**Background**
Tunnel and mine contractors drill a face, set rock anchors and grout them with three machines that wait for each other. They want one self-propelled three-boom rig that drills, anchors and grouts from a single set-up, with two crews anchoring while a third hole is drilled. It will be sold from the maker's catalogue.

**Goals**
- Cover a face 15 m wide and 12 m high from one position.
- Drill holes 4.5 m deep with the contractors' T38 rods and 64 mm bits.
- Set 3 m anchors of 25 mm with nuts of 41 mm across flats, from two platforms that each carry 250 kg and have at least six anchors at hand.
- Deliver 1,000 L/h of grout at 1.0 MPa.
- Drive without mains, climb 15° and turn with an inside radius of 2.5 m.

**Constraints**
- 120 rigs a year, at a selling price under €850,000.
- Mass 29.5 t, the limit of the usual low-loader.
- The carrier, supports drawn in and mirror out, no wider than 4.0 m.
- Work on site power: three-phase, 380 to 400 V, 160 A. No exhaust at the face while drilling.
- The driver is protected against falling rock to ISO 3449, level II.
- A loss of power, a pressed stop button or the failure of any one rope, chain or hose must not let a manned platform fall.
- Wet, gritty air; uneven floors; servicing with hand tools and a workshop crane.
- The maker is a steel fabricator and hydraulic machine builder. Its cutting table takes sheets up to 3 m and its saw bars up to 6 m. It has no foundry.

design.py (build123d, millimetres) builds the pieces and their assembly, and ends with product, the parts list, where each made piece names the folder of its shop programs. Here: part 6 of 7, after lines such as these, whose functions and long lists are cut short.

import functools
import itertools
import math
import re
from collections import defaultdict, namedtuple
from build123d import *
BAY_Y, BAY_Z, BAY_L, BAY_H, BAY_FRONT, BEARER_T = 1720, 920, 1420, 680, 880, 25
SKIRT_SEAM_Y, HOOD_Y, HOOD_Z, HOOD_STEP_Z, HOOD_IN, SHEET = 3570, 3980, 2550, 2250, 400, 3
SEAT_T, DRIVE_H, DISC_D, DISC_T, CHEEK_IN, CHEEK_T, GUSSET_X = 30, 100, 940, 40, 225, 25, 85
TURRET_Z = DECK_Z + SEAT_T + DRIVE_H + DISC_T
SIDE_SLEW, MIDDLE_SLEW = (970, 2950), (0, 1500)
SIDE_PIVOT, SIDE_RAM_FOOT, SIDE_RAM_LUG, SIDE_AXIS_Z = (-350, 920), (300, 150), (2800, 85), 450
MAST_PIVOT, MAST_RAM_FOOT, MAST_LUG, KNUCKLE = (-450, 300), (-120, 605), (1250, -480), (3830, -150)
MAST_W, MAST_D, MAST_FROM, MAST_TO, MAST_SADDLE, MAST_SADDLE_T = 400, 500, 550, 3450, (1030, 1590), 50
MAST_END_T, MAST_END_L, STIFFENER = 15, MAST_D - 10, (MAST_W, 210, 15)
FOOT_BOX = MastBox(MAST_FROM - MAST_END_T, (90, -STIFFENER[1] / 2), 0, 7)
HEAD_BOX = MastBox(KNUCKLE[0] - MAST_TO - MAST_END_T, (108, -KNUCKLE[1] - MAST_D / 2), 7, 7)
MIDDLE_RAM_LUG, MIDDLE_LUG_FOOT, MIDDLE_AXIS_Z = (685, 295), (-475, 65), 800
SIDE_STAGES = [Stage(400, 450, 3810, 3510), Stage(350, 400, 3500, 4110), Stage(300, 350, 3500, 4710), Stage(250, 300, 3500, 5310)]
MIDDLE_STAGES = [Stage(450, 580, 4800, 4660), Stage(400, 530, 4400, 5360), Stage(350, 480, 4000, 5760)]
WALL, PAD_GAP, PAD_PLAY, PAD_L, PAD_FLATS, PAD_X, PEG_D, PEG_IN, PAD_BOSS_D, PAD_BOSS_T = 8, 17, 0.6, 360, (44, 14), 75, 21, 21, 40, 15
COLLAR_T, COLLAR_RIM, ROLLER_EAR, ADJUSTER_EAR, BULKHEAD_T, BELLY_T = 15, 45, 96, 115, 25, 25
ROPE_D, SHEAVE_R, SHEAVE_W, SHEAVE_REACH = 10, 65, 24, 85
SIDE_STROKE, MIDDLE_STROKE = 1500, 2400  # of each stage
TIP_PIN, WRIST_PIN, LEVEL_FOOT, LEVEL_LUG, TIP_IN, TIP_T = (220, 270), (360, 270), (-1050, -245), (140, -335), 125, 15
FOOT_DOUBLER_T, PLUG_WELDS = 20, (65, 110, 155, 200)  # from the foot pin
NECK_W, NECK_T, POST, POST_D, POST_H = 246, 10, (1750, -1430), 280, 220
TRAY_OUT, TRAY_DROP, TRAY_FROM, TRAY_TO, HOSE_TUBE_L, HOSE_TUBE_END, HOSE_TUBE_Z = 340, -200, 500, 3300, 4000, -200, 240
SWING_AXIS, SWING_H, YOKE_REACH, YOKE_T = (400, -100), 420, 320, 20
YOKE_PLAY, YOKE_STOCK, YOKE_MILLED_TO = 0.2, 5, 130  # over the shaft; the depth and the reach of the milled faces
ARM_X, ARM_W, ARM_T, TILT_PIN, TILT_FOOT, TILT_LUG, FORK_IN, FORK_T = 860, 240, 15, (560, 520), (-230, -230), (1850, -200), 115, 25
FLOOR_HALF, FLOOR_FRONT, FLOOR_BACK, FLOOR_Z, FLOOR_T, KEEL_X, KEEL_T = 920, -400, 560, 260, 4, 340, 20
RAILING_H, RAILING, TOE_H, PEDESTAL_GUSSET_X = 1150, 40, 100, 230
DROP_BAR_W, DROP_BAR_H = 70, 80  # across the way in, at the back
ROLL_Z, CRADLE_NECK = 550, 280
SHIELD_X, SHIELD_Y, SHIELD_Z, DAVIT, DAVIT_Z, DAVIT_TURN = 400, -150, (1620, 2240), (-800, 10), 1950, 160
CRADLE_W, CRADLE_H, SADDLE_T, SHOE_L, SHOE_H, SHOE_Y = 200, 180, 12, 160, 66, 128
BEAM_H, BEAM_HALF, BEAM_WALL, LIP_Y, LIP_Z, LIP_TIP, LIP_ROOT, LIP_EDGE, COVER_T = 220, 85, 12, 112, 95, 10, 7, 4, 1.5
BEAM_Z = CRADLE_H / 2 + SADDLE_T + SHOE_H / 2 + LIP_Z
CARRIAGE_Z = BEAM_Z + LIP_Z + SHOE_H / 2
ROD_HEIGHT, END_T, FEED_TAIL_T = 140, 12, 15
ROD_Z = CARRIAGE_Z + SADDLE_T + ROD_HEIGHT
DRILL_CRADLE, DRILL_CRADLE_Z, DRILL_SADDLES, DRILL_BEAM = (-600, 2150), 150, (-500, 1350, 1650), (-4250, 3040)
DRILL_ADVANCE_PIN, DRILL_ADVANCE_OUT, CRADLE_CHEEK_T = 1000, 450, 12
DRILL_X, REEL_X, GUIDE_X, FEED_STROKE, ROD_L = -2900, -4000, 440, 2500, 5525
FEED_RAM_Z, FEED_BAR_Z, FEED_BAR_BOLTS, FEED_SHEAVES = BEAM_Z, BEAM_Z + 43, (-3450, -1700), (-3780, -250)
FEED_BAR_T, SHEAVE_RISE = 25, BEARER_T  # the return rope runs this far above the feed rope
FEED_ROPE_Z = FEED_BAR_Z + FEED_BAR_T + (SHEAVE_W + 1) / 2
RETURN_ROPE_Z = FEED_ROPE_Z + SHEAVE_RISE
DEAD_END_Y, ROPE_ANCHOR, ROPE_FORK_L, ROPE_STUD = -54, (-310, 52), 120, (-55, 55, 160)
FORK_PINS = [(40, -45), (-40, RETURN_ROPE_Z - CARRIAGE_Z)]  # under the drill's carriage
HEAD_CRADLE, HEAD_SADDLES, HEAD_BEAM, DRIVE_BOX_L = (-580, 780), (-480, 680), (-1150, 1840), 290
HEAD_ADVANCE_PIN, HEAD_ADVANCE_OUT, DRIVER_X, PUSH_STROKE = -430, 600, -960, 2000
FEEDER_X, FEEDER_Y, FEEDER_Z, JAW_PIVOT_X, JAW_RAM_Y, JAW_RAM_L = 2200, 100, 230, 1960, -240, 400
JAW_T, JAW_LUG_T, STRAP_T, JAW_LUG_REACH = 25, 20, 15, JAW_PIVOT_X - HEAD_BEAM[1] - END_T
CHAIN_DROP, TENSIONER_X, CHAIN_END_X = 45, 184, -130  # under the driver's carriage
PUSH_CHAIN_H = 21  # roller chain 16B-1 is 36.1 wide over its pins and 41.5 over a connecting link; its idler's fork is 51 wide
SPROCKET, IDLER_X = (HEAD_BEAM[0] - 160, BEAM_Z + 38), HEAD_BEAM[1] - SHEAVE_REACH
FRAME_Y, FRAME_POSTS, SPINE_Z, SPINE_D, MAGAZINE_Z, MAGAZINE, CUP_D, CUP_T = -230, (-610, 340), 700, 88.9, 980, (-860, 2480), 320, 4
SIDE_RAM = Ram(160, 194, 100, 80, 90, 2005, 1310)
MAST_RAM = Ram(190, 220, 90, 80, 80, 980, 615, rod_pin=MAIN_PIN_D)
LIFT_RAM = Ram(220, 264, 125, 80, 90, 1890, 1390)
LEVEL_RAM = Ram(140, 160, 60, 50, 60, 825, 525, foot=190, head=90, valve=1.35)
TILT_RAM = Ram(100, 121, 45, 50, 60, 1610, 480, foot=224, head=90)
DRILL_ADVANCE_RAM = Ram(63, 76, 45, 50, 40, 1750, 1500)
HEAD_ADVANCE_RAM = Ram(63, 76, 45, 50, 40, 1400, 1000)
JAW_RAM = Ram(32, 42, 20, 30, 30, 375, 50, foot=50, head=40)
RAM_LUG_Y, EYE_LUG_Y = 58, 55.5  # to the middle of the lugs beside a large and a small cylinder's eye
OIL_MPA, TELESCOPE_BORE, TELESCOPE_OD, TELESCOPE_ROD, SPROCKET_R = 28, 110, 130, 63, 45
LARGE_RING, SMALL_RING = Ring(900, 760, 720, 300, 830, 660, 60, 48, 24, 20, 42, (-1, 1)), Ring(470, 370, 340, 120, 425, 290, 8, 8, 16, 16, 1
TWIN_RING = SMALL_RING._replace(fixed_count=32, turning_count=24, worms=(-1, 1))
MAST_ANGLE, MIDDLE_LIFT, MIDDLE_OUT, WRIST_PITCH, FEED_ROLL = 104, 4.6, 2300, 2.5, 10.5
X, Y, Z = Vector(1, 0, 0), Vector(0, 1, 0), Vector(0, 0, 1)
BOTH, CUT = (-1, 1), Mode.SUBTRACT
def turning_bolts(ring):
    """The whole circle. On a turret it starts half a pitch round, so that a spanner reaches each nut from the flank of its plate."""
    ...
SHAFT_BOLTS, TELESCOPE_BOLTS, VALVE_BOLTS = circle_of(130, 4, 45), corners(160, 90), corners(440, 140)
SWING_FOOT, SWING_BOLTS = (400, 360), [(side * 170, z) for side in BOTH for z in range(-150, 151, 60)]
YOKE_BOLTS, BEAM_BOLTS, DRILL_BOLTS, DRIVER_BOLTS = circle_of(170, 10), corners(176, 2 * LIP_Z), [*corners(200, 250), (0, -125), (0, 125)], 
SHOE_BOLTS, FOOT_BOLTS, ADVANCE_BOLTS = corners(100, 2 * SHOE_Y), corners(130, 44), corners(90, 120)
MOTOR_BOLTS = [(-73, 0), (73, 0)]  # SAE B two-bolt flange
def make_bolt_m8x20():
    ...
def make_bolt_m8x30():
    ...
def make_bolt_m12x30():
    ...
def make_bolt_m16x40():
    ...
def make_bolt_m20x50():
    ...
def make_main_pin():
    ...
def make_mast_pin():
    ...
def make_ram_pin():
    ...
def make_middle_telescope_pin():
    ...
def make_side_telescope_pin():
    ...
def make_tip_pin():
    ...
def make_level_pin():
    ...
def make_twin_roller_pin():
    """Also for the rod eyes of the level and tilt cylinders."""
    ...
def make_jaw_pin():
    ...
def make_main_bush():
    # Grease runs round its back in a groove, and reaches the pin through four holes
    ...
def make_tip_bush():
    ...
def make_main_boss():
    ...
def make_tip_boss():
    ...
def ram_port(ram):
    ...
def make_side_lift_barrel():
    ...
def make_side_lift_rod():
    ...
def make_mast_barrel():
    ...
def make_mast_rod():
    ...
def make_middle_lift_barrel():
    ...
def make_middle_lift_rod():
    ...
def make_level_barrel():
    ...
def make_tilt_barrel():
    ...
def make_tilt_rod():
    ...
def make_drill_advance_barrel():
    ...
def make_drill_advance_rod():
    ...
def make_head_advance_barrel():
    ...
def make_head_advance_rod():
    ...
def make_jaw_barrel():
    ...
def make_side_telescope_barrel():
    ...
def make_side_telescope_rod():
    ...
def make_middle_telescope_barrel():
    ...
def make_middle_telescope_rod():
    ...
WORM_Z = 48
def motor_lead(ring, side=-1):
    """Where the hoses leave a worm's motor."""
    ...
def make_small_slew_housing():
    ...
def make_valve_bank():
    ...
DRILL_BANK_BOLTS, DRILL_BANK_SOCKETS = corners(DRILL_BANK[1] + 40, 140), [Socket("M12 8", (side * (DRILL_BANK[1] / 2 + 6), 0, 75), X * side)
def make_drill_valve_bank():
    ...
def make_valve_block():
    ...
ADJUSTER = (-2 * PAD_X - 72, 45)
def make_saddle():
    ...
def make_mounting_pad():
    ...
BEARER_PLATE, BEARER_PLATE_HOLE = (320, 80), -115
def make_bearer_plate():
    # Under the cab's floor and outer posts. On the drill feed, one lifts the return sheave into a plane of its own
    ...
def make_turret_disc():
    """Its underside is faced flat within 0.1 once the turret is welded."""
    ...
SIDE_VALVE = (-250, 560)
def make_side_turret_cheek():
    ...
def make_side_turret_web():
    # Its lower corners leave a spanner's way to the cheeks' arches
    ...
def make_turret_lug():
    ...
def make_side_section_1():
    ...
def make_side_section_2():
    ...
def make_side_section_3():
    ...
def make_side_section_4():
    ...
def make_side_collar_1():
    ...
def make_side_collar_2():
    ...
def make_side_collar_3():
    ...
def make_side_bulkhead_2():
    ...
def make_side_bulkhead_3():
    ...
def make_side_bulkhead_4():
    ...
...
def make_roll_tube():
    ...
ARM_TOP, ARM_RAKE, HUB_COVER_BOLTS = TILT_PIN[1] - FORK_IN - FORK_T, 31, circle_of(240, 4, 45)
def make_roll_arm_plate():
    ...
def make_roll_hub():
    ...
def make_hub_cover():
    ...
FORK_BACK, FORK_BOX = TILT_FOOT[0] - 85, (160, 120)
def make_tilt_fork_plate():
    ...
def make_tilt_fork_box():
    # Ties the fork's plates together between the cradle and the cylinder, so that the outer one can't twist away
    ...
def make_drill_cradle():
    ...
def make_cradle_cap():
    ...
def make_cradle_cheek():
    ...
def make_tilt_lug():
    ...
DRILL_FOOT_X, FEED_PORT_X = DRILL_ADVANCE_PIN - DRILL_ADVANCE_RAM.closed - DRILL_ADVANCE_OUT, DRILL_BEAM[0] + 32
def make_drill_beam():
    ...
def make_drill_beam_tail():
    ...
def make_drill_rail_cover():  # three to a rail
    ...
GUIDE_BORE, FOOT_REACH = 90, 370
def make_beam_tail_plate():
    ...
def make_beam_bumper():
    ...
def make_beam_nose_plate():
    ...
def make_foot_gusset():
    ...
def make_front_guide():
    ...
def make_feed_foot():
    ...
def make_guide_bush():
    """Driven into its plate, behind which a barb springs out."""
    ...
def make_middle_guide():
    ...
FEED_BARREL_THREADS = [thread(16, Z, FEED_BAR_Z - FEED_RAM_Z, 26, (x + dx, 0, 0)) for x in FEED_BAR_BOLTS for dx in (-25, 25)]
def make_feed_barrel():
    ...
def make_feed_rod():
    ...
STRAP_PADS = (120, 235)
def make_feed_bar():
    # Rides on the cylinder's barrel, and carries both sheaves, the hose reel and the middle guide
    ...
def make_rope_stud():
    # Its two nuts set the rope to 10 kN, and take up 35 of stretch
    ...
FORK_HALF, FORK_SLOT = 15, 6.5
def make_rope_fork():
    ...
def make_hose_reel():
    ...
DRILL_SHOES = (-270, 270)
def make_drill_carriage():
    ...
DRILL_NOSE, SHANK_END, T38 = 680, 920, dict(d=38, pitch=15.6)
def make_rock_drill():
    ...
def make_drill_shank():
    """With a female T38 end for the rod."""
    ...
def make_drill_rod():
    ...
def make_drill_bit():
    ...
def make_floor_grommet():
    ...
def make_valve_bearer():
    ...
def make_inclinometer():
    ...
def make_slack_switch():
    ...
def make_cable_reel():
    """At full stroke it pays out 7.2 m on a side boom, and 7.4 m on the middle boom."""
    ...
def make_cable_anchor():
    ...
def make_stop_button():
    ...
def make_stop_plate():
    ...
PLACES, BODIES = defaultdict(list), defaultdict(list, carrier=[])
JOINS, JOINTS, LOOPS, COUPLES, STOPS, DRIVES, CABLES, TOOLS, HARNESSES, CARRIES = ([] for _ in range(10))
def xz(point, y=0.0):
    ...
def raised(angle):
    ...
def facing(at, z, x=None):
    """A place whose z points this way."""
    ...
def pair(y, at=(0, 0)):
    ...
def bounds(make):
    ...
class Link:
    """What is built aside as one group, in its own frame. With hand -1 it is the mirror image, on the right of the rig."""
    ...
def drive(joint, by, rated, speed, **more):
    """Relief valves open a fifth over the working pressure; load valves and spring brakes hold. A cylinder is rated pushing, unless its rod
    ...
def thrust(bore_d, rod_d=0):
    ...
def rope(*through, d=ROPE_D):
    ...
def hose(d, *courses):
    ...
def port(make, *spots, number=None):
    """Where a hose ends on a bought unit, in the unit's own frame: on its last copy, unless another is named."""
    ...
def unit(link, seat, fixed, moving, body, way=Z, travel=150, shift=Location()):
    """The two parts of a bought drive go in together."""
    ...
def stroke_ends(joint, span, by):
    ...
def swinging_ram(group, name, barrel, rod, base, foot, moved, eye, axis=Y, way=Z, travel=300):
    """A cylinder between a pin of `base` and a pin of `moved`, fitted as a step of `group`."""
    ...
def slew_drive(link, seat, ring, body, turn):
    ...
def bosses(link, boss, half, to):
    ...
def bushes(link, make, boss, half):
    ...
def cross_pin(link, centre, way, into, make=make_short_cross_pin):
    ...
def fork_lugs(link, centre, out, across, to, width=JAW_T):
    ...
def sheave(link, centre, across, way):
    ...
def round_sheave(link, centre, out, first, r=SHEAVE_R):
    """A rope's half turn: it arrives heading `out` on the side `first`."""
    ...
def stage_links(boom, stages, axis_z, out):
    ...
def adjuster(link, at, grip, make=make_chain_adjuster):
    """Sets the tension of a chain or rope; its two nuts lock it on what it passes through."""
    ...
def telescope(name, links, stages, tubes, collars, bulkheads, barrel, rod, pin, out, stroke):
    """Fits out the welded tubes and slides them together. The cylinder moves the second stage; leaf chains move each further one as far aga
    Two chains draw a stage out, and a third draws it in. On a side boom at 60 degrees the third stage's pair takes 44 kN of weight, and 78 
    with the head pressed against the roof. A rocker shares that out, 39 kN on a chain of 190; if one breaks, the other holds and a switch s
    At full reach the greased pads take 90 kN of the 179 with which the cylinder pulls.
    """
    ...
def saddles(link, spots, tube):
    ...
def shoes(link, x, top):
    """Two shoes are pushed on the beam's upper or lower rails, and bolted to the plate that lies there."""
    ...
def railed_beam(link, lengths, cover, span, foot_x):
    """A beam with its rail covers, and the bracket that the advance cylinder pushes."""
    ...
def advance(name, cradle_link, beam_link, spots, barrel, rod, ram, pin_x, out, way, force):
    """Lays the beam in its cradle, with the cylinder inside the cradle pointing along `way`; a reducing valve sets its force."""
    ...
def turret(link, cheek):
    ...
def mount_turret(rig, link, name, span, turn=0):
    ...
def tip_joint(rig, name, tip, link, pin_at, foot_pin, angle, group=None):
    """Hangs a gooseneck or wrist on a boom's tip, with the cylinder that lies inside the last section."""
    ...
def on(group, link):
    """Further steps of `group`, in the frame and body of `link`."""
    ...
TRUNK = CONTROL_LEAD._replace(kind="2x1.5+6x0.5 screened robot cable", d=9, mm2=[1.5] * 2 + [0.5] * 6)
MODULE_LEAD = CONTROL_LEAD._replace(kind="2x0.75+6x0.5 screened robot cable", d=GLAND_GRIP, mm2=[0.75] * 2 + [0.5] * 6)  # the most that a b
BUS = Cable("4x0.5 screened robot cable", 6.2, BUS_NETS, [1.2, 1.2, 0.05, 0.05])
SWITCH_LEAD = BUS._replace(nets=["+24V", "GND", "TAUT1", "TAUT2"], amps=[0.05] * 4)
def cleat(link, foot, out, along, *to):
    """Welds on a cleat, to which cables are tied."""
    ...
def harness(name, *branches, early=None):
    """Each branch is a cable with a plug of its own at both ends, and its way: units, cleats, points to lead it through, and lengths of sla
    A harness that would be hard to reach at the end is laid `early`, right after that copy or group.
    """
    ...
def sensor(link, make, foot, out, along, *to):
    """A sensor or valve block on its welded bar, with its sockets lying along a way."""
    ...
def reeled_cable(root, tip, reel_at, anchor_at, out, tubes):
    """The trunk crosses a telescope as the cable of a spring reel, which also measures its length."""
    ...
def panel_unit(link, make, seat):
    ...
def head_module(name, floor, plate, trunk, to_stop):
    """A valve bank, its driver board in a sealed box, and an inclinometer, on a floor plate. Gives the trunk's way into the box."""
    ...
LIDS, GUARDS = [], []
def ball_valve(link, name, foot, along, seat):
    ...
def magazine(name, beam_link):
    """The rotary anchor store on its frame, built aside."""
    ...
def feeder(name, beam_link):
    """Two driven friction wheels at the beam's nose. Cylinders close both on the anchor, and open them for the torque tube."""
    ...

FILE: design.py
def bolting_head(name, head):
    """Cradle, beam, driver, feeder and magazine; x points at the rock."""
    beam_link, carriage = head.next(f"{name} beam"), head.next(f"{name} carriage", Pos(DRIVER_X, 0, 0))
    head.put(make_head_cradle)
    head.put(make_cradle_neck, facing((0, CRADLE_W / 2, 0), Y), Y, [make_head_cradle])
    head.put(make_drive_flange, facing((0, CRADLE_NECK, 0), -Y), Y, [make_cradle_neck])
    saddles(head, HEAD_SADDLES, make_head_cradle)
    sensor(head, make_valve_block, (150, -CRADLE_W / 2, 0), -Y, X, make_head_cradle)  # the advance's reducing valve
    railed_beam(beam_link, [make_head_beam], make_head_rail_cover, HEAD_BEAM, HEAD_ADVANCE_PIN + HEAD_ADVANCE_RAM.closed + HEAD_ADVANCE_OUT)

    box = beam_link.aside(f"{name} drive box", Pos(HEAD_BEAM[0] - END_T, 0, BEAM_Z))
    box.put(make_drive_box_flange)
    box.put(make_drive_box_side, pair(DRIVE_BOX_HALF - END_T / 2), -X, [make_drive_box_flange])
    box.put(make_gooseneck_cover, Pos(xz(SPROCKET, -DRIVE_BOX_HALF - 3) - xz((HEAD_BEAM[0] - END_T, BEAM_Z))), -Y, [make_drive_box_side])
    box.put(make_drive_box_end, Pos(-DRIVE_BOX_L - END_T, 0, 0), -X, [make_drive_box_side])
    box.put(make_lifting_eye, facing((-DRIVE_BOX_L - END_T - 50, 0, 0), -X, Z), -X, [make_drive_box_end])
    for group, x, out in ((box, HEAD_BEAM[0] - END_T, -X), (feeder(name, beam_link), FEEDER_ROOT, X)):
        beam_link.take(group, out)
        beam_link.bolt(make_bolt_m8x30, facing((x, 0, BEAM_Z), out), BEAM_BOLTS)
    seat = facing(xz(SPROCKET, DRIVE_BOX_HALF), Y)
    sprocket = beam_link.next(f"{name} sprocket", Pos(xz(SPROCKET)))
    motor = unit(beam_link, seat, make_chain_motor, make_chain_sprocket, sprocket.body)
    beam_link.bolt(make_bolt_m12x30, seat * Pos(0, 0, 15), MOTOR_BOLTS)

    carriage.put(make_driver_carriage, Pos(0, 0, CARRIAGE_Z))
    tensioner = Vector(TENSIONER_X, 0, CARRIAGE_Z - CHAIN_DROP)
    carriage.put(make_chain_anchor, [Pos(CHAIN_END_X, 0, CARRIAGE_Z), Pos(TENSIONER_X - END_T / 2, 0, CARRIAGE_Z) * Rot(0, 0, 90)], -Z, [make_driver_carriage])
    adjuster(carriage, tensioner, END_T)
    beam_link.take(carriage)
    riding = on(beam_link, carriage)
    shoes(riding, 0, top=True)
    spindle = riding.seen(Pos(0, 0, ROD_Z), body=f"{name} torque tube")
    by = unit(riding, Pos(0, 0, ROD_Z), make_anchor_driver, make_driver_spindle, spindle.body)
    riding.bolt(make_bolt_m12x30, Pos(0, 0, ROD_Z - ROD_HEIGHT + 15), DRIVER_BOLTS)
    tube = spindle.aside(spindle.body, Pos(DRIVER_NOSE + 5, 0, 0))
    tube.put(make_torque_tube)
    nose = tube.seen(facing((TORQUE_TUBE_L, 0, 0), X, Z))
    socket, = nose.put(make_anchor_socket, travel=100)
    cross_pin(nose, Z * -SOCKET_SPIGOT[1] / 2, X, socket)
    spindle.take(tube, X, SPINDLE_PILOT + 40)
    cross_pin(spindle, (DRIVER_PIN_X, 0, 0), Z, by[1])
    drive(spindle.joint(spindle.body, "hinge", carriage, X), by, 500, 1800, brake=False)
    TOOLS.append({"on": socket, "at": nose.point(Z * SOCKET_L), "payload_kg": 25})
    push = carriage.joint(f"{name} anchor push", "slide", beam_link, X, (0, PUSH_STROKE))
    drive(push, motor, 10000, 200)
    COUPLES.append({"follows": sprocket.joint(sprocket.body, "hinge", beam_link, Y), "drive": push, "ratio": math.degrees(1 / SPROCKET_R), "cable": True})
    ahead = [carriage.via(tensioner + X * (ADJUSTER[1] + 40), X), *round_sheave(beam_link, Vector(IDLER_X, 0, SPROCKET[1]), X, Z, SPROCKET_R)]
    for side, strand in ((-1, ahead), (1, [carriage.via((CHAIN_END_X - 60, 0, tensioner.Z), -X)])):
        arrives = Z * (side * SPROCKET_R)
        rope(*strand, beam_link.via(xz(SPROCKET) + arrives + X * 70, -X), sprocket.via(arrives, -X), d=PUSH_CHAIN_H)
    stop = beam_link.seen(facing(xz(PUSH_STOP, -BEAM_HALF) + Z * BEAM_Z, -Y))
    stop.put(make_push_stop)
    stop.bolt(make_bolt_m16x40, Pos(0, 0, 25), STOP_BOLTS)

    beam_link.take(magazine(name, beam_link), -Y)
    for x in FRAME_POSTS:
        beam_link.bolt(make_bolt_m12x30, facing((x, -BEAM_HALF - END_T, BEAM_Z), -Y), FOOT_BOLTS, Z * 300)
    advance(f"{name} head advance", head, beam_link, HEAD_SADDLES, make_head_advance_barrel, make_head_advance_rod, HEAD_ADVANCE_RAM, HEAD_ADVANCE_PIN,
            HEAD_ADVANCE_OUT, 1, 20000)
    return beam_link, carriage

def platform(deck):
    """Underframe, floor, railing, shields, davit and grout valve."""
    middle, frame = (FLOOR_FRONT + FLOOR_BACK) / 2, [make_platform_keel, make_platform_web]
    deck.put(make_platform_keel)
    deck.put(make_platform_rib, [Pos(side * 230, 0, 0) for side in BOTH], Z, frame)
    for y, way in ((FLOOR_FRONT + WEB_T / 2, -Y), (FLOOR_BACK - WEB_T / 2, Y)):
        deck.put(make_platform_web, Pos(0, y, 0), way, [make_platform_keel, make_platform_rib])
    deck.put(make_platform_end, [Pos(side * (FLOOR_HALF - 30), middle, WEB_TOP - 40) for side in BOTH], Z, frame, travel=100)
    floor, = deck.put(make_platform_floor, Pos(0, 0, WEB_TOP), Z, [make_platform_web, make_platform_end, make_platform_rib])
    CARRIES.append({"on": [floor], "newtons": 2500})
    deck.put(make_roll_pedestal, Pos(0, FLOOR_FRONT + 10, ROLL_Z), Z, [make_platform_floor])
    deck.put(make_pedestal_gusset, [Pos(side * PEDESTAL_GUSSET_X, FLOOR_FRONT + 20, FLOOR_Z) for side in BOTH], Z, [make_platform_floor, make_roll_pedestal])
    deck.put(make_railing_post, [Pos(side * RAIL_POST_X, y, FLOOR_Z + RAILING_H / 2) * raised(90) for side in BOTH for y in RAIL_POST_Y], Z,
             [make_platform_floor])
    knee, top = FLOOR_Z + RAILING_H / 2, FLOOR_Z + RAILING_H - RAILING / 2
    front, back = RAIL_POST_Y
    posts, ends = [make_railing_post], [Pos(side * RAIL_POST_X, (front + back) / 2) * Rot(0, 0, 90) for side in BOTH]
    way_in, beside = (Pos(side * RAIL_POST_X / 2, back) for side in BOTH)
    deck.put(make_railing_post, Pos(0, back, knee) * raised(90), Z, [make_platform_floor])
    deck.put(make_toe_board, [Pos(0, 0, FLOOR_Z + TOE_H / 2) * raised(turn) for turn in (0, 180)], Z, [make_platform_floor])
    deck.put(make_long_rail, Pos(0, front, knee), Z, posts)
    *_, knee_rail = deck.put(make_end_rail, [Pos(0, 0, knee) * place for place in (*ends, beside)], Z, posts)
    bar = deck.next(f"{deck.name} drop bar", Pos(0, 0, knee + RAILING / 2) * way_in)
    channel, = on(deck, bar).put(make_drop_bar, travel=RAILING_H / 2)
    deck.put(make_long_rail, Pos(0, front, top), Z, posts)
    *_, top_rail = deck.put(make_end_rail, [Pos(0, 0, top) * place for place in (*ends, beside, way_in)], Z, posts)
    span = (0, top - knee - RAILING - DROP_BAR_H)
    bar.joint(bar.name, "slide", deck, Z, span, (RAIL_POST_X / 2, 0, 0), holds_by="hand")
    STOPS.extend({"joint": bar.name, "at": end, "between": [channel, rail]} for end, rail in zip(span, (knee_rail, top_rail)))
    guard = deck.seen(Pos(*GUARD_AT, FLOOR_Z + BEARER_T))
    guard.put(make_valve_bearer, [Pos(x, 0, -BEARER_T) for x, _ in GUARD_BOLTS[::2]], Z, [make_platform_floor])
    GUARDS.append(guard)
    deck.put(make_guard_mesh, Pos(RAIL_POST_X + RAILING / 2, (front + back) / 2, knee), X, [make_railing_post])
    for side in BOTH:
        shield = deck.seen(Pos(side * SHIELD_X, SHIELD_Y, 0))
        shield.put(make_shield_column, Pos(0, 40, FLOOR_Z), Z, [make_platform_floor])
        shield.put(make_lifting_eye, facing((0, 130, FLOOR_Z + 700), Y, Z), Y, [make_shield_column])  # for a safety harness
        deck.put(make_shield_stay, Pos(side * SHIELD_X, (SHIELD_Y + RAIL_POST_Y[0] + RAILING / 2) / 2, top) * Rot(0, 0, 90), Z,
                 [make_shield_column, make_long_rail])
        shield.put(make_shield, Pos(0, 0, sum(SHIELD_Z) / 2), -Y, [make_shield_column])
        shield.put(make_shield_rib, [Pos(x, 0, sum(SHIELD_Z) / 2) for x in (-292, 0, 292)], -Y, [make_shield], travel=80)
    davit = deck.seen(Pos(*DAVIT, DAVIT_Z + JIB_H) * Rot(0, 0, DAVIT_TURN))
    deck.put(make_davit_post, Pos(*DAVIT, FLOOR_Z), Z, [make_platform_floor])
    deck.put(make_davit_tie, [Pos(*DAVIT, z) for z in (knee, top)], Z, [make_end_rail, make_davit_post])
    davit.put(make_davit_jib, Pos(0, 0, -JIB_H / 2), Z, [make_davit_post])
    winch = davit.seen(Pos(60, 0, 8))
    winch.put(make_winch_seat, Pos(0, 0, -8), Z, [make_davit_jib])
    winch.put(make_winch_guard, Location(), Z, [make_winch_seat])
    spool = winch.next(f"{deck.name} winch", Pos(0, 0, WINCH_Z))
    by = unit(winch, Location(), make_winch, make_winch_drum, spool.body, Y, 300, Pos(0, 0, WINCH_Z))
    winch.bolt(make_bolt_m8x20, facing((0, 0, -8), -Z), WINCH_BOLTS)
    nose = Vector(JIB_L - 50, 0, JAW_LUG_REACH)
    fork_lugs(davit, nose, Z, Y, make_davit_jib, SHEAVE_W)
    sheave(davit, nose, Y, Z)
    davit.pin(make_jaw_pin, nose)
    fall = davit.via(nose + X * SHEAVE_R, -Z)
    hook = on(deck, Link(f"{deck.name} hook", Pos(fall[1] - Z * HOOK_DROP)))
    hook.put(make_hook, way=-Z)
    rope(winch.via((0, 0, WINCH_Z + DRUM_D / 2), X), davit.via(nose + Z * SHEAVE_R, X), fall, hook.via((0, 0, 0), -Z), d=6)
    hose(20, winch.course((0, -120, WINCH_Z), (0, -200, WINCH_Z - 10), (-60, -200, -100), (-60, -80, -320), (-60, -66, -700), (-60, -66, -1100),
                          (-60, -70, -1400), (-60, -80, -1520)),
         deck.course((-660, 60, FLOOR_Z + 40), (-520, 80, FLOOR_Z + 20), (-300, 120, FLOOR_Z + 30), (-200, 230, FLOOR_Z + 195), (-195, 380, FLOOR_Z + 175)))
    deck.put(make_floor_grommet, Pos(0, 0, WEB_TOP))
    foot = Vector(GROUT_VALVE_X, RAIL_POST_Y[1], knee + RAILING / 2)
    ball_valve(deck, f"{deck.name} grout valve", foot, X * deck.hand, knee_rail)
    hose(36, deck.course((-400, FLOOR_FRONT - 110, 250), (-300, FLOOR_FRONT, 128), (-300, FLOOR_BACK, 128), (-200, FLOOR_BACK + 100, 130),
                         (20, FLOOR_BACK + 60, 300), (30, FLOOR_BACK + 30, 740)),
         deck.course(*(foot + (x, 0, GROUT_VALVE_Z) for x in (-150, -95))))
    paid_out = math.radians(DRUM_D / 2)
    drive(spool.joint(spool.name, "hinge", deck, Y, (0, HOOK_TRAVEL / paid_out)), by, 120, 360)
    COUPLES.append({"follows": hook.joint(hook.name, "cord", deck, -Z, (0, HOOK_TRAVEL), Z * HOOK_DROP), "drive": spool.name, "ratio": paid_out, "drum": by[1]})


def side_boom(rig, pose):
    name = pose.name
    base = Link(f"{name} turret", Pos(*SIDE_SLEW, TURRET_Z) * Rot(0, 0, pose.slew - 90), pose.hand)
    boom = base.next(f"{name} boom", Pos(xz(SIDE_PIVOT)) * raised(pose.lift))
    links = stage_links(boom, SIDE_STAGES, SIDE_AXIS_Z, pose.out)
    tip = links[-1]
    neck = tip.next(f"{name} gooseneck", Pos(xz(TIP_PIN)) * raised(pose.level))
    post = Pos(xz(POST)) * Pos(0, 0, POST_H + 20)
    deck = neck.next(f"{name} platform", post * Pos(0, 0, DRIVE_H) * Rot(0, 0, 90 + pose.swing))
    head = deck.next(f"{name} cradle", Pos(0, FLOOR_FRONT - DRIVE_H - CRADLE_NECK, ROLL_Z) * raised(pose.roll))

    turret(base, make_side_turret_cheek)
    base.put(make_side_turret_web, Pos(-230, 0, 0), Z, [make_turret_disc, make_side_turret_cheek], travel=1100)
    base.put(make_turret_lug, pair(RAM_LUG_Y, SIDE_RAM_FOOT), Z, [make_turret_disc])
    mount_turret(rig, base, f"{name} slew", (-20 - pose.slew, 90 - pose.slew), pose.slew)
    valves = on(rig, base).seen(facing(xz(SIDE_VALVE, CHEEK_IN + CHEEK_T), Y, Z))
    valves.put(make_valve_bank)
    valves.bolt(make_bolt_m12x30, Pos(0, 0, 12), VALVE_BOLTS)

    tubes = [make_side_section_1, make_side_section_2, make_side_section_3, make_side_section_4]
    for link, tube in zip(links, tubes):
        link.put(tube)
    for side in BOTH:
        boom.put(make_side_root_cheek, Pos(0, side * (SIDE_STAGES[0].w / 2 + 10), 0), Y * side, tubes)
        tip.put(make_tip_cheek, Pos(0, side * (TIP_IN + TIP_T / 2), 0), Y * side, tubes)
        tip.put(make_foot_doubler, Pos(xz(TIP_PIN) + xz(LEVEL_FOOT, side * (TIP_IN - WALL - FOOT_DOUBLER_T / 2))), X, tubes, travel=900)
    bosses(boom, make_main_boss, CHEEK_IN - 0.5, [make_side_root_cheek])
    boom.put(make_boom_belly_plate, Pos(SIDE_RAM_LUG[0] + 160, 0, SIDE_AXIS_Z - SIDE_STAGES[0].h / 2 - BELLY_T), -Z, tubes)
    boom.put(make_side_boom_lug, pair(RAM_LUG_Y, SIDE_RAM_LUG), -Z, [make_boom_belly_plate])
    boom.put(make_tray_bracket, [Pos(x, 0, SIDE_AXIS_Z + TRAY_DROP) for x in (1100, 2150, 3200)], Y, tubes)
    boom.put(make_hose_tray, Pos(TRAY_FROM, TRAY_OUT, SIDE_AXIS_Z + TRAY_DROP), Z, [make_tray_bracket])
    tip.put(make_hose_tube_bracket, [Pos(x, 0, 0) for x in (-520, -260)], Y, [make_tip_cheek])
    tip.put(make_hose_tube, Pos(HOSE_TUBE_END, TRAY_OUT, HOSE_TUBE_Z), Z, [make_hose_tube_bracket])
    telescope(f"{name} telescope", links, SIDE_STAGES, [[t] for t in tubes], [make_side_collar_1, make_side_collar_2, make_side_collar_3],
              [make_side_bulkhead_2, make_side_bulkhead_3, make_side_bulkhead_4], make_side_telescope_barrel, make_side_telescope_rod, make_side_telescope_pin,
              pose.out, SIDE_STROKE)
    bushes(boom, make_main_bush, make_main_boss, CHEEK_IN - 0.5)
    by = swinging_ram(rig, f"{name} lift", make_side_lift_barrel, make_side_lift_rod, base, xz(SIDE_RAM_FOOT), boom, xz(SIDE_RAM_LUG))
    on(rig, base).pin(make_ram_pin, xz(SIDE_RAM_FOOT), stop=(base, make_turret_lug), aside=Z * 250)  # lowered between lug and cheek, and drawn in by its end screw
    on(rig, boom).take(boom, Z, 600)
    on(rig, base).pin(make_main_pin, xz(SIDE_PIVOT), stop=(base, make_side_turret_cheek))
    on(rig, boom).pin(make_ram_pin, xz(SIDE_RAM_LUG), stop=(boom, make_side_boom_lug))
    drive(boom.joint(f"{name} lift", "hinge", base, -Y, (-20 - pose.lift, 60 - pose.lift)), by, thrust(SIDE_RAM.bore) * 0.73, 3)  # at its shortest lever

    skin = NECK_W / 2 - NECK_T / 2
    neck.put(make_gooseneck_side, Pos(0, -skin, 0))
    neck.put(make_gooseneck_back, way=Y, to=[make_gooseneck_side])
    neck.put(make_gooseneck_side, Pos(0, skin, 0), Y, [make_gooseneck_back])
    neck.put(make_gooseneck_rib, [on_neck_back(along, 4) for along in NECK_RIBS], None, [make_gooseneck_back, make_gooseneck_side], travel=450)
    neck.put(make_gooseneck_front, way=X + Z, to=[make_gooseneck_side], travel=400)
    for side in BOTH:
        neck.put(make_gooseneck_cover, [Pos(xz(at, side * (NECK_W / 2 + 3))) for at in NECK_COVERS], Y * side, [make_gooseneck_side])
    bosses(neck, make_tip_boss, TIP_IN - 0.5, [make_gooseneck_side])
    neck.put(make_level_lug, pair(EYE_LUG_Y), Vector(-1, 0, -1), [make_gooseneck_back])
    neck.put(make_post, Pos(xz(POST)), X, [make_gooseneck_side])
    neck.put(make_post_bottom, Pos(xz(POST) - Z * 6), -Z, [make_post])
    neck.put(make_post_flange, post * Pos(0, 0, -20), Z, [make_post])
    bushes(neck, make_tip_bush, make_tip_boss, TIP_IN - 0.5)
    tip_joint(rig, f"{name} level", tip, neck, TIP_PIN, make_level_pin, pose.level)

    platform(deck)
    by = slew_drive(on(rig, neck), post, SMALL_RING, deck.body, pose.swing)
    on(rig, deck).take(deck)
    on(rig, deck).bolt(make_bolt_m16x40, Pos(0, 0, KEEL_T), turning_bolts(SMALL_RING))
    drive(deck.joint(f"{name} platform swing", "hinge", neck, Z, (-90 - pose.swing, 90 - pose.swing)), by, 12000, 10)

    beam_link, carriage = bolting_head(name, head)
    by = slew_drive(on(rig, deck), facing((0, FLOOR_FRONT, ROLL_Z), -Y, -Z), SMALL_RING, head.body, pose.roll)
    flange = on(rig, head).seen(facing((0, CRADLE_NECK, 0), -Y))
    flange.take(head)
    flange.bolt(make_bolt_m16x40, Pos(0, 0, 20), turning_bolts(SMALL_RING))
    drive(head.joint(f"{name} head roll", "hinge", deck, -Y, (-pose.roll, 180 - pose.roll)), by, 12000, 10)
    side_hoses(base, boom, links, neck, deck, head, beam_link, carriage)
    side_wiring(name, boom, links, neck, deck)
    return base


def drill_feed(cradle_link):
    """Beam, feed cylinder, ropes, rock drill and rod, laid in the cradle; x points at the rock."""
    beam_link, runner, carriage = cradle_link.next("drill beam"), cradle_link.next("feed runner"), cradle_link.next("drill carriage", Pos(DRILL_X, 0, 0))
    railed_beam(beam_link, [make_drill_beam, make_drill_beam_tail], make_drill_rail_cover, DRILL_BEAM, DRILL_FOOT_X)
    tail, nose = beam_link.aside("beam tail", Pos(DRILL_BEAM[0] - FEED_TAIL_T, 0, BEAM_Z)), beam_link.aside("beam nose", Pos(DRILL_BEAM[1] + END_T, 0, BEAM_Z))
    tail.put(make_beam_tail_plate)
    tail.put(make_beam_bumper, [Location(), Rot(180, 0, 0)], -X, [make_beam_tail_plate, make_beam_bumper])
    nose.put(make_beam_nose_plate, Pos(-END_T, 0, 0))
    nose.put(make_foot_gusset, pair(55), X, [make_beam_nose_plate])
    nose.put(make_front_guide, Pos(FOOT_REACH, 0, 0), X, [make_foot_gusset])
    nose.put(make_guide_bush, facing((FOOT_REACH, 0, ROD_Z - BEAM_Z), -X), -X, [make_front_guide], "press")
    nose.put(make_feed_foot, Pos(FOOT_REACH + 20, 0, 30), X)
    nose.bolt(make_bolt_m20x50, facing((FOOT_REACH, 0, 30), -X))

    runner.put(make_feed_bar, Pos(0, 0, FEED_BAR_Z))
    runner.put(make_bearer_plate, Pos(FEED_SHEAVES[0] - BEARER_PLATE_HOLE, 0, FEED_BAR_Z + FEED_BAR_T), Z, [make_feed_bar])
    rear, front = (Vector(x, 0, z) for x, z in zip(FEED_SHEAVES, (RETURN_ROPE_Z, FEED_ROPE_Z)))
    for centre, out in ((rear, -X), (front, X)):  # each pin is held at both ends
        runner.put(make_mounting_pad, [Pos(centre - out * back - Z * (SHEAVE_W + 1) / 2) for back in STRAP_PADS], Z, [make_feed_bar, make_bearer_plate])
        runner.put(make_jaw_strap, facing(centre + Z * (SHEAVE_W + 1 + STRAP_T) / 2, out), Z, [make_mounting_pad])
    for x in (REEL_X, GUIDE_X):
        runner.put(make_frame_stub, Pos(x - bounds(make_frame_stub).center().X, 0, CARRIAGE_Z - FRAME_BAR / 2), Z, [make_feed_bar])
        runner.put(make_saddle, Pos(x, 0, CARRIAGE_Z), Z, [make_frame_stub])
    runner.put(make_middle_guide, Pos(GUIDE_X, 0, ROD_Z), Z, [make_saddle])
    runner.put(make_hose_reel, Pos(REEL_X, 0, CARRIAGE_Z + SADDLE_T), Z, [make_saddle])
    runner.put(make_guide_bush, facing((GUIDE_X, 0, ROD_Z), -X), -X, [make_middle_guide], "press")
    for centre in (rear, front):
        sheave(runner, centre, Z, Y)
        runner.pin(make_jaw_pin, centre + Z * (STRAP_T - FEED_BAR_T) / 2, -Z)
    by = unit(runner, Pos(0, 0, FEED_RAM_Z), make_feed_barrel, make_feed_rod, beam_link.body, -Z)
    runner.bolt(make_bolt_m16x40, Pos(0, 0, FEED_BAR_Z + FEED_BAR_T), [t["to"][:2] for t in FEED_BARREL_THREADS])
    beam_link.take(runner)
    studs = []
    for group, end, grip, centre, out in zip((tail, nose), DRILL_BEAM, (FEED_TAIL_T, END_T), (front, rear), (-X, X)):
        studs.append(on(group, beam_link.seen(facing((end, DEAD_END_Y, centre.Z), Z, -out))))
        adjuster(studs[-1], Vector(), grip, make_rope_stud)
        beam_link.take(group, out)
        on(beam_link, group).bolt(make_bolt_m8x30, facing((0, 0, 0), out), BEAM_BOLTS)
    beam_link.bolt(make_bolt_m20x50, facing((DRILL_BEAM[0] - FEED_TAIL_T, 0, FEED_RAM_Z), -X))
    for x in (REEL_X, GUIDE_X):
        shoes(on(beam_link, runner), x, top=True)
    drive(runner.joint("drill feed", "slide", beam_link, X, (0, FEED_STROKE)), by[::-1], 40000, 250)  # 20 kN at the drill, set by a reducing valve
    stroke_ends("drill feed", (0, FEED_STROKE), by)

    carriage.put(make_drill_carriage, Pos(0, 0, CARRIAGE_Z))
    eyes = carriage.seen(Pos(*ROPE_ANCHOR, CARRIAGE_Z))
    eyes.put(make_chain_anchor, way=-Z, to=[make_drill_carriage])
    forks = [eyes.seen(Pos(xz(at)) * Rot(0, turn, 0)) for at, turn in zip(FORK_PINS, (0, 180))]
    for fork in forks:
        fork.put(make_rope_fork, way=X)
        fork.bolt(make_bolt_m12x30, facing(Y * -FORK_HALF, -Y))
    beam_link.take(carriage)
    riding = on(beam_link, carriage)
    for x in DRILL_SHOES:
        shoes(riding, x, top=True)
    COUPLES.append({"follows": carriage.joint("drill travel", "slide", beam_link, X, (0, 2 * FEED_STROKE)), "drive": "drill feed", "ratio": 2, "cable": True})
    for stud, centre, out, fork in zip(studs, (front, rear), (X, -X), forks):
        rope(stud.via(X * ROPE_STUD[2], X), *round_sheave(runner, centre, out, -Y), fork.via(X * ROPE_FORK_L, -X))
    string = riding.seen(Pos(0, 0, ROD_Z), body="drill string")
    by = unit(riding, Pos(0, 0, ROD_Z), make_rock_drill, make_drill_shank, string.body)
    riding.bolt(make_bolt_m12x30, Pos(0, 0, ROD_Z - ROD_HEIGHT + 18), DRILL_BOLTS)
    string.put(make_drill_rod, Pos(SHANK_END, 0, 0), X, travel=ROD_L)
    bit, = string.put(make_drill_bit, Pos(SHANK_END + ROD_L, 0, 0), X, travel=120)
    drive(string.joint("drill spin", "hinge", carriage, X), by, 1000, 1500, brake=False)
    TOOLS.append({"on": bit, "at": string.point((SHANK_END + ROD_L + 46, 0, 0)), "payload_kg": 50})
    advance("beam advance", cradle_link, beam_link, DRILL_SADDLES, make_drill_advance_barrel, make_drill_advance_rod, DRILL_ADVANCE_RAM, DRILL_ADVANCE_PIN,
            DRILL_ADVANCE_OUT, -1, 30000)
    return beam_link, runner, carriage


def tilt_fork(arm):
    return arm.seen(facing((ARM_X, *TILT_PIN), -X, -Y))

def wrist(rig, tip):
    """Pitch, swing, roll and tilt between the middle boom and the feed."""
    link = tip.next("wrist", Pos(xz(WRIST_PIN)) * raised(WRIST_PITCH))
    yoke = link.next("yoke", Pos(xz(SWING_AXIS)))
    arm = yoke.next("roll arm", Pos(YOKE_REACH + DRIVE_H, 0, 0) * Rot(FEED_ROLL, 0, 0))
    fork = tilt_fork(arm)
    tilted = fork.next("drill cradle")
    cradle_link = tilted.seen(Pos(0, 0, DRILL_CRADLE_Z))

    head = tip.aside("wrist fork")
    head.put(make_fork_flange, Pos(WRIST_FLANGE_T, 0, 0))
    head.put(make_fork_cheek, pair(TIP_IN + TIP_T / 2), X, [make_fork_flange], travel=850)
    head.put(make_foot_doubler, [Pos(xz(WRIST_PIN)) * place for place in pair(TIP_IN - FOOT_DOUBLER_T / 2, LEVEL_FOOT)], Z, [make_fork_cheek], travel=130)
    link.put(make_wrist_face, Pos(SWING_SEAT - SWING_SEAT_T, 0, SWING_AXIS[1]))
    link.put(make_wrist_lug, pair(EYE_LUG_Y), -X, [make_wrist_face])
    link.put(make_wrist_side, pair(TIP_IN - 3 - TIP_T / 2), -X, [make_wrist_face])
    bosses(link, make_tip_boss, TIP_IN - 0.5, [make_wrist_side])
    bushes(link, make_tip_bush, make_tip_boss, TIP_IN - 0.5)
    tip_joint(rig, "wrist pitch", tip, link, WRIST_PIN, make_tip_pin, WRIST_PITCH, head)

    by = unit(on(rig, link), Pos(xz(SWING_AXIS)), make_swing_housing, make_swing_shaft, yoke.body, X)
    on(rig, link).bolt(make_bolt_m20x50, facing((SWING_SEAT + 25, 0, SWING_AXIS[1]), X), SWING_BOLTS)
    yoke.put(make_yoke_face, Pos(YOKE_REACH - YOKE_T, 0, 0))
    yoke.put(make_yoke_plate, [Pos(0, 0, SWING_H / 2), Rot(180, 0, 0) * Pos(0, 0, SWING_H / 2 + YOKE_PLAY)], -X, [make_yoke_face])
    on(rig, yoke).take(yoke, X)
    for out, play in ((Z, 0), (-Z, YOKE_PLAY)):
        on(rig, yoke).bolt(make_bolt_m20x50, facing(out * (SWING_H / 2 + play + YOKE_T), out), YOKE_BOLTS)
    drive(yoke.joint("wrist swing", "hinge", link, Z, (-90, 90)), by, 37000, 10)

    by = slew_drive(on(rig, yoke), facing((YOKE_REACH, 0, 0), X, Z), TWIN_RING, arm.body, FEED_ROLL)
    back = ARM_X - ARM_W / 2
    arm.put(make_drive_flange, facing((0, 0, 0), X))
    arm.put(make_roll_tube, Pos(20, 0, 0), X, [make_drive_flange])
    arm.put(make_roll_arm_plate, Pos(back, 0, 0), X, [make_roll_tube])
    arm.put(make_roll_hub, Pos(back + ARM_T, 0, 0) * Rot(ARM_RAKE, 0, 0), X, [make_roll_arm_plate])
    arm.put(make_stiffener_plate, Pos(ARM_X, 0, 0) * Rot(ARM_RAKE, 0, 0) * Pos(0, 280, -162) * Rot(0, 0, 90), X, [make_roll_arm_plate])
    arm.put(make_roll_arm_plate, Pos(back + ARM_W - ARM_T, 0, 0), X, [make_roll_hub, make_stiffener_plate])
    fork.put(make_tilt_fork_plate, Pos(0, -FORK_IN - FORK_T / 2, 0), Y, [make_roll_arm_plate])
    fork.put(make_tilt_fork_box, Pos(FORK_BACK + FORK_BOX[0] / 2, 0, -10 - FORK_BOX[1] / 2), Y, [make_tilt_fork_plate])
    fork.put(make_tilt_fork_plate, Pos(0, FORK_IN + FORK_T / 2, 0), Y, [make_tilt_fork_box])
    arm.put(make_hub_cover, facing((back + ARM_W, 0, 0), X), X)
    arm.bolt(make_bolt_m8x20, facing((back + ARM_W + 6, 0, 0), X), HUB_COVER_BOLTS)
    on(rig, arm).take(arm, X)
    on(rig, arm).bolt(make_bolt_m16x40, facing((20, 0, 0), X), turning_bolts(TWIN_RING))
    drive(arm.joint("feed roll", "hinge", yoke, X, (-180 - FEED_ROLL, 180 - FEED_ROLL)), by, 24000, 10)

    cradle_link.put(make_drill_cradle)
    cradle_link.put(make_cradle_cap, Pos(DRILL_CRADLE[1], 0, 0), X, [make_drill_cradle])
    for side in BOTH:
        tilted.put(make_cradle_cheek, Pos(0, side * (CRADLE_W + CRADLE_CHEEK_T) / 2, 0), Y * side, [make_drill_cradle])
    bosses(tilted, make_tip_boss, FORK_IN - 0.5, [make_cradle_cheek])
    tilted.put(make_tilt_lug, [place * Rot(180, 0, 0) for place in pair(EYE_LUG_Y, TILT_LUG)], -Z, [make_drill_cradle])
    saddles(cradle_link, DRILL_SADDLES, make_drill_cradle)
    sensor(cradle_link, make_valve_block, (700, -CRADLE_W / 2 - CRADLE_CHEEK_T, -40), -Y, Z, make_cradle_cheek)  # the advance's reducing valve
    bushes(tilted, make_tip_bush, make_tip_boss, FORK_IN - 0.5)
    feed = drill_feed(cradle_link)
    on(rig, tilted).take(tilted, Z, 500)
    on(rig, fork).pin(make_tip_pin, (0, 0, 0), stop=(arm, make_tilt_fork_plate))
    by = swinging_ram(rig, "feed tilt", make_tilt_barrel, make_tilt_rod, fork, xz(TILT_FOOT), tilted, xz(TILT_LUG), -Y)
    on(rig, fork).pin(make_tip_pin, xz(TILT_FOOT), stop=(arm, make_tilt_fork_plate))
    on(rig, tilted).pin(make_twin_roller_pin, xz(TILT_LUG), stop=(tilted, make_tilt_lug))
    drive(tilted.joint("feed tilt", "hinge", arm, Y, (0, 90)), by, thrust(TILT_RAM.bore, TILT_RAM.rod) * 0.22, 6)  # at its shortest lever
    return link, yoke, arm, cradle_link, *feed


def valve_hood(rig, base):
    hood = on(rig, base).seen(Pos(VALVE_SHELF_X, 0, VALVE_SHELF_Z))
    hood.put(make_valve_hood, travel=200)
    hood.bolt(make_bolt_m8x20, Pos(0, 0, SHEET), VALVE_HOOD_BOLTS)


def mast_box(end, box, cheek):
    """Closes two cheeks from their pin to the tube. A flange ends on the tube's end plate; one that lies level with the tube laps it."""
    _, height, t = STIFFENER
    wall = Pos(xz(box.wall)) * raised(box.lean)
    end.put(make_stiffener_plate, wall * facing((t, 0, height / 2), -X), None, [cheek], travel=260)
    for side, z in zip(BOTH, (0, height)):
        flange = wall * Pos(0, 0, z) * raised(side * box.spread)
        slope = math.radians(box.lean + side * box.spread)
        to_end = (box.reach - flange.position.X) / math.cos(slope) if slope else MAST_END_L - box.wall[0]
        end.put(make_mast_end, flange * facing((to_end - MAST_END_L / 2, 0, 0), X, Z * side), Z * side, [cheek, make_stiffener_plate, make_mast_end, make_mast_tube])
    bosses(end, make_main_boss, CHEEK_IN - 0.5, [cheek])


def middle_boom(rig):
    base = Link("middle turret", Pos(*MIDDLE_SLEW, TURRET_Z) * Rot(0, 0, -90))
    mast = base.next("mast", Pos(xz(MAST_PIVOT)) * raised(MAST_ANGLE))
    boom = mast.next("middle boom", Pos(xz(KNUCKLE)) * raised(MIDDLE_LIFT - MAST_ANGLE))
    links = stage_links(boom, MIDDLE_STAGES, MIDDLE_AXIS_Z, MIDDLE_OUT)

    turret(base, make_middle_turret_cheek)
    base.put(make_mast_ram_lug, pair(RAM_LUG_Y), Z, [make_turret_disc])
    shelf = base.seen(Pos(VALVE_SHELF_X, 0, VALVE_SHELF_Z))
    shelf.put(make_valve_shelf, to=[make_turret_disc])
    shelf.put(make_valve_bearer, [Rot(0, 0, 90) * Pos(x, 0) for x, _ in DRILL_BANK_BOLTS[::2]], Z, [make_valve_shelf])
    shelf.put(make_drill_valve_bank, Pos(0, 0, BEARER_T) * Rot(0, 0, 90))
    shelf.bolt(make_bolt_m12x30, Pos(0, 0, BEARER_T + 12) * Rot(0, 0, 90), DRILL_BANK_BOLTS)
    mount_turret(rig, base, "middle slew", (-53, 53))

    mast.put(make_mast_tube)
    mast.put(make_mast_end, Pos(MAST_FROM - MAST_END_T, 0, 0), -X, [make_mast_tube])
    mast.put(make_mast_end, Pos(MAST_TO, 0, 0), X, [make_mast_tube])
    mast.put(make_mast_saddle, Pos(0, 0, -MAST_D / 2 - MAST_SADDLE_T), -Z, [make_mast_tube])
    mast.put(make_mast_lug, [place * Rot(180, 0, 0) for y in (RAM_LUG_Y, 2 * MAST_RAM_Y - RAM_LUG_Y) for place in pair(y, MAST_LUG)], -Z, [make_mast_saddle])
    for cheek, at in ((make_mast_foot_cheek, (0, 0)), (make_mast_head_cheek, KNUCKLE)):
        for side in BOTH:
            mast.put(cheek, Pos(xz(at, side * (MAST_W + MAST_CHEEK_T) / 2)), Y * side, [make_mast_tube, make_mast_saddle])
    knuckle = mast.seen(Pos(xz(KNUCKLE)) * Rot(0, 0, 180))
    mast_box(mast, FOOT_BOX, make_mast_foot_cheek)
    mast_box(knuckle, HEAD_BOX, make_mast_head_cheek)
    sensor(mast, make_valve_block, xz(MAST_LUG, MAST_BLOCK_Y) - Z * 64, -Z, X, make_mast_lug)  # shares the oil between the mast's cylinders
    for end in (mast, knuckle):
        bushes(end, make_main_bush, make_main_boss, CHEEK_IN - 0.5)
    rig.take(mast, Z, 600)
    on(rig, base).pin(make_main_pin, xz(MAST_PIVOT), -Y, (base, make_middle_turret_cheek))
    for side, label in zip(BOTH, ("right", "left")):
        y = side * MAST_RAM_Y
        by = swinging_ram(rig, f"mast {label}", make_mast_barrel, make_mast_rod, mast, xz(MAST_LUG, y), base, xz(MAST_RAM_FOOT, y))
    on(rig, base).pin(make_main_pin, xz(MAST_RAM_FOOT), -Y, (base, make_middle_turret_cheek))
    drive(mast.joint("mast fold", "hinge", base, -Y, (95 - MAST_ANGLE, 180 - MAST_ANGLE)), by, 2 * thrust(MAST_RAM.bore, MAST_RAM.rod) * 0.339, 3)  # pulling, mast flat
    by = swinging_ram(rig, "middle lift", make_middle_lift_barrel, make_middle_lift_rod, mast, xz(MAST_LUG), boom, xz(MIDDLE_RAM_LUG), way=-Z)
    on(rig, mast).pin(make_mast_pin, xz(MAST_LUG), -Y, (mast, make_mast_lug))

    shells = [[make_rear_keel_shell_1, make_front_keel_shell_1, make_rear_top_shell_1, make_front_top_shell_1],
              [make_rear_keel_shell_2, make_front_keel_shell_2, make_rear_top_shell_2, make_front_top_shell_2],
              [make_keel_shell_3, make_keel_shell_3, make_rear_top_shell_3, make_front_top_shell_3]]
    for link, (rear_keel, front_keel, rear_top, front_top) in zip(links, shells):
        link.put(rear_keel)
        if link is links[0]:
            boom.put(make_keel_rib, [Pos(MIDDLE_RAM_LUG[0] + 0.9 * x, 0, MIDDLE_AXIS_Z) for x in MIDDLE_LUG_FOOT], Z, [rear_keel], travel=350)
        link.put(front_keel, Pos(-MIDDLE_STAGES[-1].length, 0) * Rot(0, 0, 180) if front_keel is rear_keel else Location(), X, [rear_keel])
        link.put(rear_top, to=[rear_keel])
        link.put(front_top, to=[front_keel, rear_keel, rear_top])
    for side in BOTH:
        boom.put(make_middle_root_cheek, Pos(0, side * (CHEEK_IN + CHEEK_T / 2), 0), Y * side, shells[0])
    boom.put(make_middle_boom_lug, [place * Rot(180, 0, 0) for place in pair(RAM_LUG_Y, MIDDLE_RAM_LUG)], -Z, shells[0])
    links[-1].put(make_boom_flange, way=X, to=shells[-1])
    telescope("middle telescope", links, MIDDLE_STAGES, shells, [make_middle_collar_1, make_middle_collar_2], [make_middle_bulkhead_2, make_middle_bulkhead_3],
              make_middle_telescope_barrel, make_middle_telescope_rod, make_middle_telescope_pin, MIDDLE_OUT, MIDDLE_STROKE)
    on(rig, boom).take(boom, Z, 600)
    on(rig, boom).pin(make_main_pin, (0, 0, 0), -Y, (boom, make_middle_root_cheek))
    on(rig, boom).pin(make_ram_pin, xz(MIDDLE_RAM_LUG), -Y, (boom, make_middle_boom_lug))
    drive(boom.joint("middle lift", "hinge", mast, -Y, (MAST_ANGLE - 180 - MIDDLE_LIFT, 60 - MIDDLE_LIFT)), by, thrust(LIFT_RAM.bore) * 0.275, 3)  # at its shortest lever
    beyond = wrist(rig, links[-1])
    middle_hoses(base, mast, boom, links, *beyond)
    middle_wiring(base, mast, boom, links, *beyond[:4])
    return base


# ---- Hoses and cables
def side_hoses(base, boom, links, neck, deck, head, beam_link, carriage):
    tip, tray = links[-1], SIDE_AXIS_Z + TRAY_DROP + 50
    for k, z in enumerate(range(385, 736, 50)):  # from the valve bank into the turret, and up to the boom
        onward = ((-60, 400, z + 110), (-200, 350, 850)) if k > 3 else ((-80 + 25 * k, 420, z - 60), (-150, 290, 190), (-175, 150, 170), (0, 0, -40))
        hose(24, base.course((SIDE_VALVE[0], 400, z), (SIDE_VALVE[0] + 40, 470, z), *onward))
    for z in (0, 60):
        hose(26, base.course((-150, 330, 780), (120, 260, 700 + z), (330, 150, 480 + z)), port(make_side_lift_barrel, ram_port(SIDE_RAM)))
    hose(36, boom.course((-260, 380, 220), (-420, 200, 380), (-300, 40, SIDE_AXIS_Z)), port(make_side_telescope_rod, (-48, 0, 0)))
    bend = links[1].frame.inverse() * boom.frame * Pos(1950, TRAY_OUT, (tray + SIDE_AXIS_Z + HOSE_TUBE_Z) / 2)
    hose(88, base.course((-200, 350, 850)), boom.course((-200, 380, 0), (-260, 380, 220), (100, TRAY_OUT, 300), (450, 290, 360)))
    hose(64, boom.course((450, 290, 360), (1000, 255, 440), (2900, 255, 440), (3260, 290, 450), (3380, 350, 380), (3250, TRAY_OUT, tray),
                         (TRAY_TO - 200, TRAY_OUT, tray)))
    hose(88, boom.course((TRAY_TO - 200, TRAY_OUT, tray)), links[1].seen(bend).course((400, 0, -195), (130, 0, -175), (0, 0, 0), (130, 0, 175), (400, 0, 195)),
         tip.course(*((HOSE_TUBE_END - x, TRAY_OUT, HOSE_TUBE_Z) for x in (HOSE_TUBE_L, 100))))
    hose(80, tip.course((HOSE_TUBE_END - 100, TRAY_OUT, HOSE_TUBE_Z), (0, TRAY_OUT, 150), (40, 300, -150)),
         neck.course((30, 210, -600), (240, 180, -760), (330, 180, -1100), (700, 175, -1260), (1100, 170, -1130), (1420, 60, -1120)))
    hose(28, port(make_level_barrel, ram_port(LEVEL_RAM)), tip.course((-300, -80, 100), (60, -80, -20), (200, -70, -150)),
         neck.course((-130, -60, -700), (60, -60, -520), (220, -40, -480)))
    hose(28, neck.course((1330, -130, -1160), (1310, -170, -1240), (1390, -185, -1335), (1490, -170, -1300), (1470, -140, -1160), (1420, 0, -1125)))
    hose(22, head.course((-170, 150, -20), (-560, 160, 0), (-660, 70, 30), (HEAD_CRADLE[0], 0, 60)), port(make_head_advance_barrel, ram_port(HEAD_ADVANCE_RAM)))
    hose(20, beam_link.course((1300, -230, 320), (1490, -330, 350)), port(make_jaw_barrel, ram_port(JAW_RAM), number=len(PLACES[make_jaw_barrel.title]) - 1))
    hose(20, beam_link.course((1660, -200, -80), (1760, 0, -70), (1720, 260, 60), (1650, 320, 230)), port(make_jaw_barrel, ram_port(JAW_RAM)))
    hose(24, beam_link.course((100, -175, 320), (-100, -230, 275), (-540, -275, 280), (-700, -275, 340), (-800, -270, 500), (-1000, -270, 660), (-1040, -110, 910)),
         port(make_index_drive, (0, 0, 85)))
    hose(26, port(make_small_slew_housing, *motor_lead(SMALL_RING), (-330, -300, 40), (-400, -100, 60), (-380, 0, 70),
                  number=len(PLACES[make_small_slew_housing.title]) - 1))
    hose(26, port(make_small_slew_housing, *motor_lead(SMALL_RING), (-60, -385, WORM_Z), (300, -340, 55), (420, -300, 30), (422, -300, -40)))
    face, out = FLOOR_FRONT + 40, FLOOR_FRONT - 110
    hose(88, deck.course((300, face, 128), (230, out, 60), (190, out, -160), (20, out, -270), (-160, out, -60), (-90, out, 280)), head.course((70, 150, -130)))
    hose(88, deck.course((100, face, 128), (30, out + 40, 40), (-60, out + 90, -180), (-250, out + 60, -250), (-430, out, -20), (-320, out, 310)),
         head.course((-170, 150, -20)))
    hose(92, head.course((-170, 150, -20), (-185, 140, -130), (-200, 0, -230), (-150, -130, -520), (150, -220, -760), (480, -260, -620)),
         beam_link.course((590, -260, -250), (610, -250, 100), (620, -200, 330)))
    hose(40, head.course((230, -134, 0), (300, -180, -150), (330, -220, -480), (420, -240, -620)))
    hose(44, head.course((70, 150, -130), (400, 250, -170), (460, 270, -410), (660, 270, -280), (730, 130, 0)))
    hose(32, head.course((-170, 150, -20), (-540, 230, 0), (-880, 270, -430), (-1160, 270, -550), (-1300, 270, -280)), beam_link.course((SPROCKET[0], 300, 225)))
    hose(26, head.course((-170, 150, -20), (-520, 200, -40), (-760, 290, -280), (-1100, 300, -460), (-1310, 340, -260)),
         beam_link.course((SPROCKET[0] - 60, 360, 120), (SPROCKET[0], 340, 225)))
    hose(50, beam_link.course((620, -200, 330), (760, -190, 370), (1030, -200, 350), (1300, -230, 320), (1400, -290, 560), (1540, -300, 720), (2080, -300, 740),
                              (2400, -190, 880)))
    hose(44, beam_link.course((1300, -210, 300), (1430, -200, -60), (1660, -200, -80), (1950, -180, 50), (FEEDER_X - 30, -FEEDER_Y, 70)))
    hose(40, beam_link.course((1460, -220, 360), (1520, -200, 100), (1770, -120, -150), (2080, 20, -90), (FEEDER_X, FEEDER_Y, 50)))
    hose(56, beam_link.course((620, -200, 330), (420, -175, 330), (100, -175, 320)))
    for k in range(3):  # made fast at the middle of the driver's stroke, they roll along in a loop
        hose(28, beam_link.course((100, -175, 295 + 28 * k)),
             carriage.course((400, -175, 295 + 28 * k), (170, -200 - 20 * k, 190), (-20, -215 - 20 * k, 90), (-200 - 20 * k, -210, 250), (-200 - 20 * k, -190, 500),
                             (-60 + 50 * k, -80, ROD_Z + 20)))

def side_wiring(name, boom, links, neck, deck):
    tip, flank, top, skin = links[-1], SIDE_STAGES[0].w / 2, SIDE_AXIS_Z + SIDE_STAGES[0].h / 2, NECK_W / 2
    reeled_cable(boom, tip, (2300, 60, top), (-300, 0, SIDE_STAGES[-1].h / 2), Z, [make_side_section_1, make_side_section_4])
    harness(f"{name} boom root", (TRUNK, make_valve_bank, *boom.points((20, 340, 60)), 80, cleat(boom, (350, flank + 20, 520), Y, X, make_side_root_cheek),
                                  *boom.points((750, flank + 20, top + 20)),
                                  *(cleat(boom, (x, 100, top), Z, X, make_side_section_1) for x in (1200, 1550, 1900)), make_cable_reel))
    belly = top - SIDE_STAGES[0].h - BELLY_T
    harness(f"{name} slack switch", (SWITCH_LEAD, make_slack_switch, *boom.points((3100, 165, belly - 40), (3010, flank + 30, belly + 20)),
                                     cleat(boom, (3000, flank, SIDE_AXIS_Z + 50), Y, -Z, make_side_section_1),
                                     *boom.points((2970, flank + 28, top), (2830, 110, top + 36)), make_cable_reel), early="@" + boom.name)
    harness(f"{name} boom tip", (TRUNK, make_cable_anchor, *tip.points((-120, 110, 290), (TIP_PIN[0], 290, TIP_PIN[1])), 80,
                                 cleat(neck, (480, skin, -520), Y, Z, make_gooseneck_side), *neck.points((560, skin + 40, -1050)),
                                 cleat(neck, (950, skin, -1300), Y, X, make_gooseneck_side), *neck.points((1200, skin, -1170)), make_small_slew_housing),
            early="@" + neck.name)
    floor, knee = deck.seen(Pos(0, 0, FLOOR_Z)), Pos(RAIL_POST_X - RAILING / 2 - 50, 60, RAILING_H / 2)
    floor.put(make_stop_plate, knee, -X, [make_end_rail])
    panel_unit(floor, make_stop_button, knee)
    trunk = [*neck.points((1400, -60, -1150), (1360, -skin - 34, -1220)), cleat(neck, (1360, -skin, -1340), -Y, Z, make_gooseneck_side),
             *neck.points((1550, -80, -1560), (POST[0], 0, POST[1])), *floor.points((0, 0, 0), (110, 30, 100)),
             cleat(floor, (340, 110, 0), Z, X, make_platform_floor)]
    harness(f"{name} platform", (MODULE_LEAD, make_small_slew_housing, *head_module(f"{name} head", floor, make_platform_floor, trunk, floor.points((760, 70, 160)))),
            early="@" + neck.name)
    at_pedestal = cleat(floor, (PEDESTAL_GUSSET_X + 6, -330, 280), X, -Z, make_pedestal_gusset)
    floor.reroute(X * 150, Y * -300)
    harness(f"{name} roll encoder", (BUS, make_inclinometer, *floor.points((560, -300, 60), (400, -330, 160)), at_pedestal,
                                     *floor.points((240, -315, 540), (190, -345, 665), (90, -420, 700)), make_small_slew_housing))
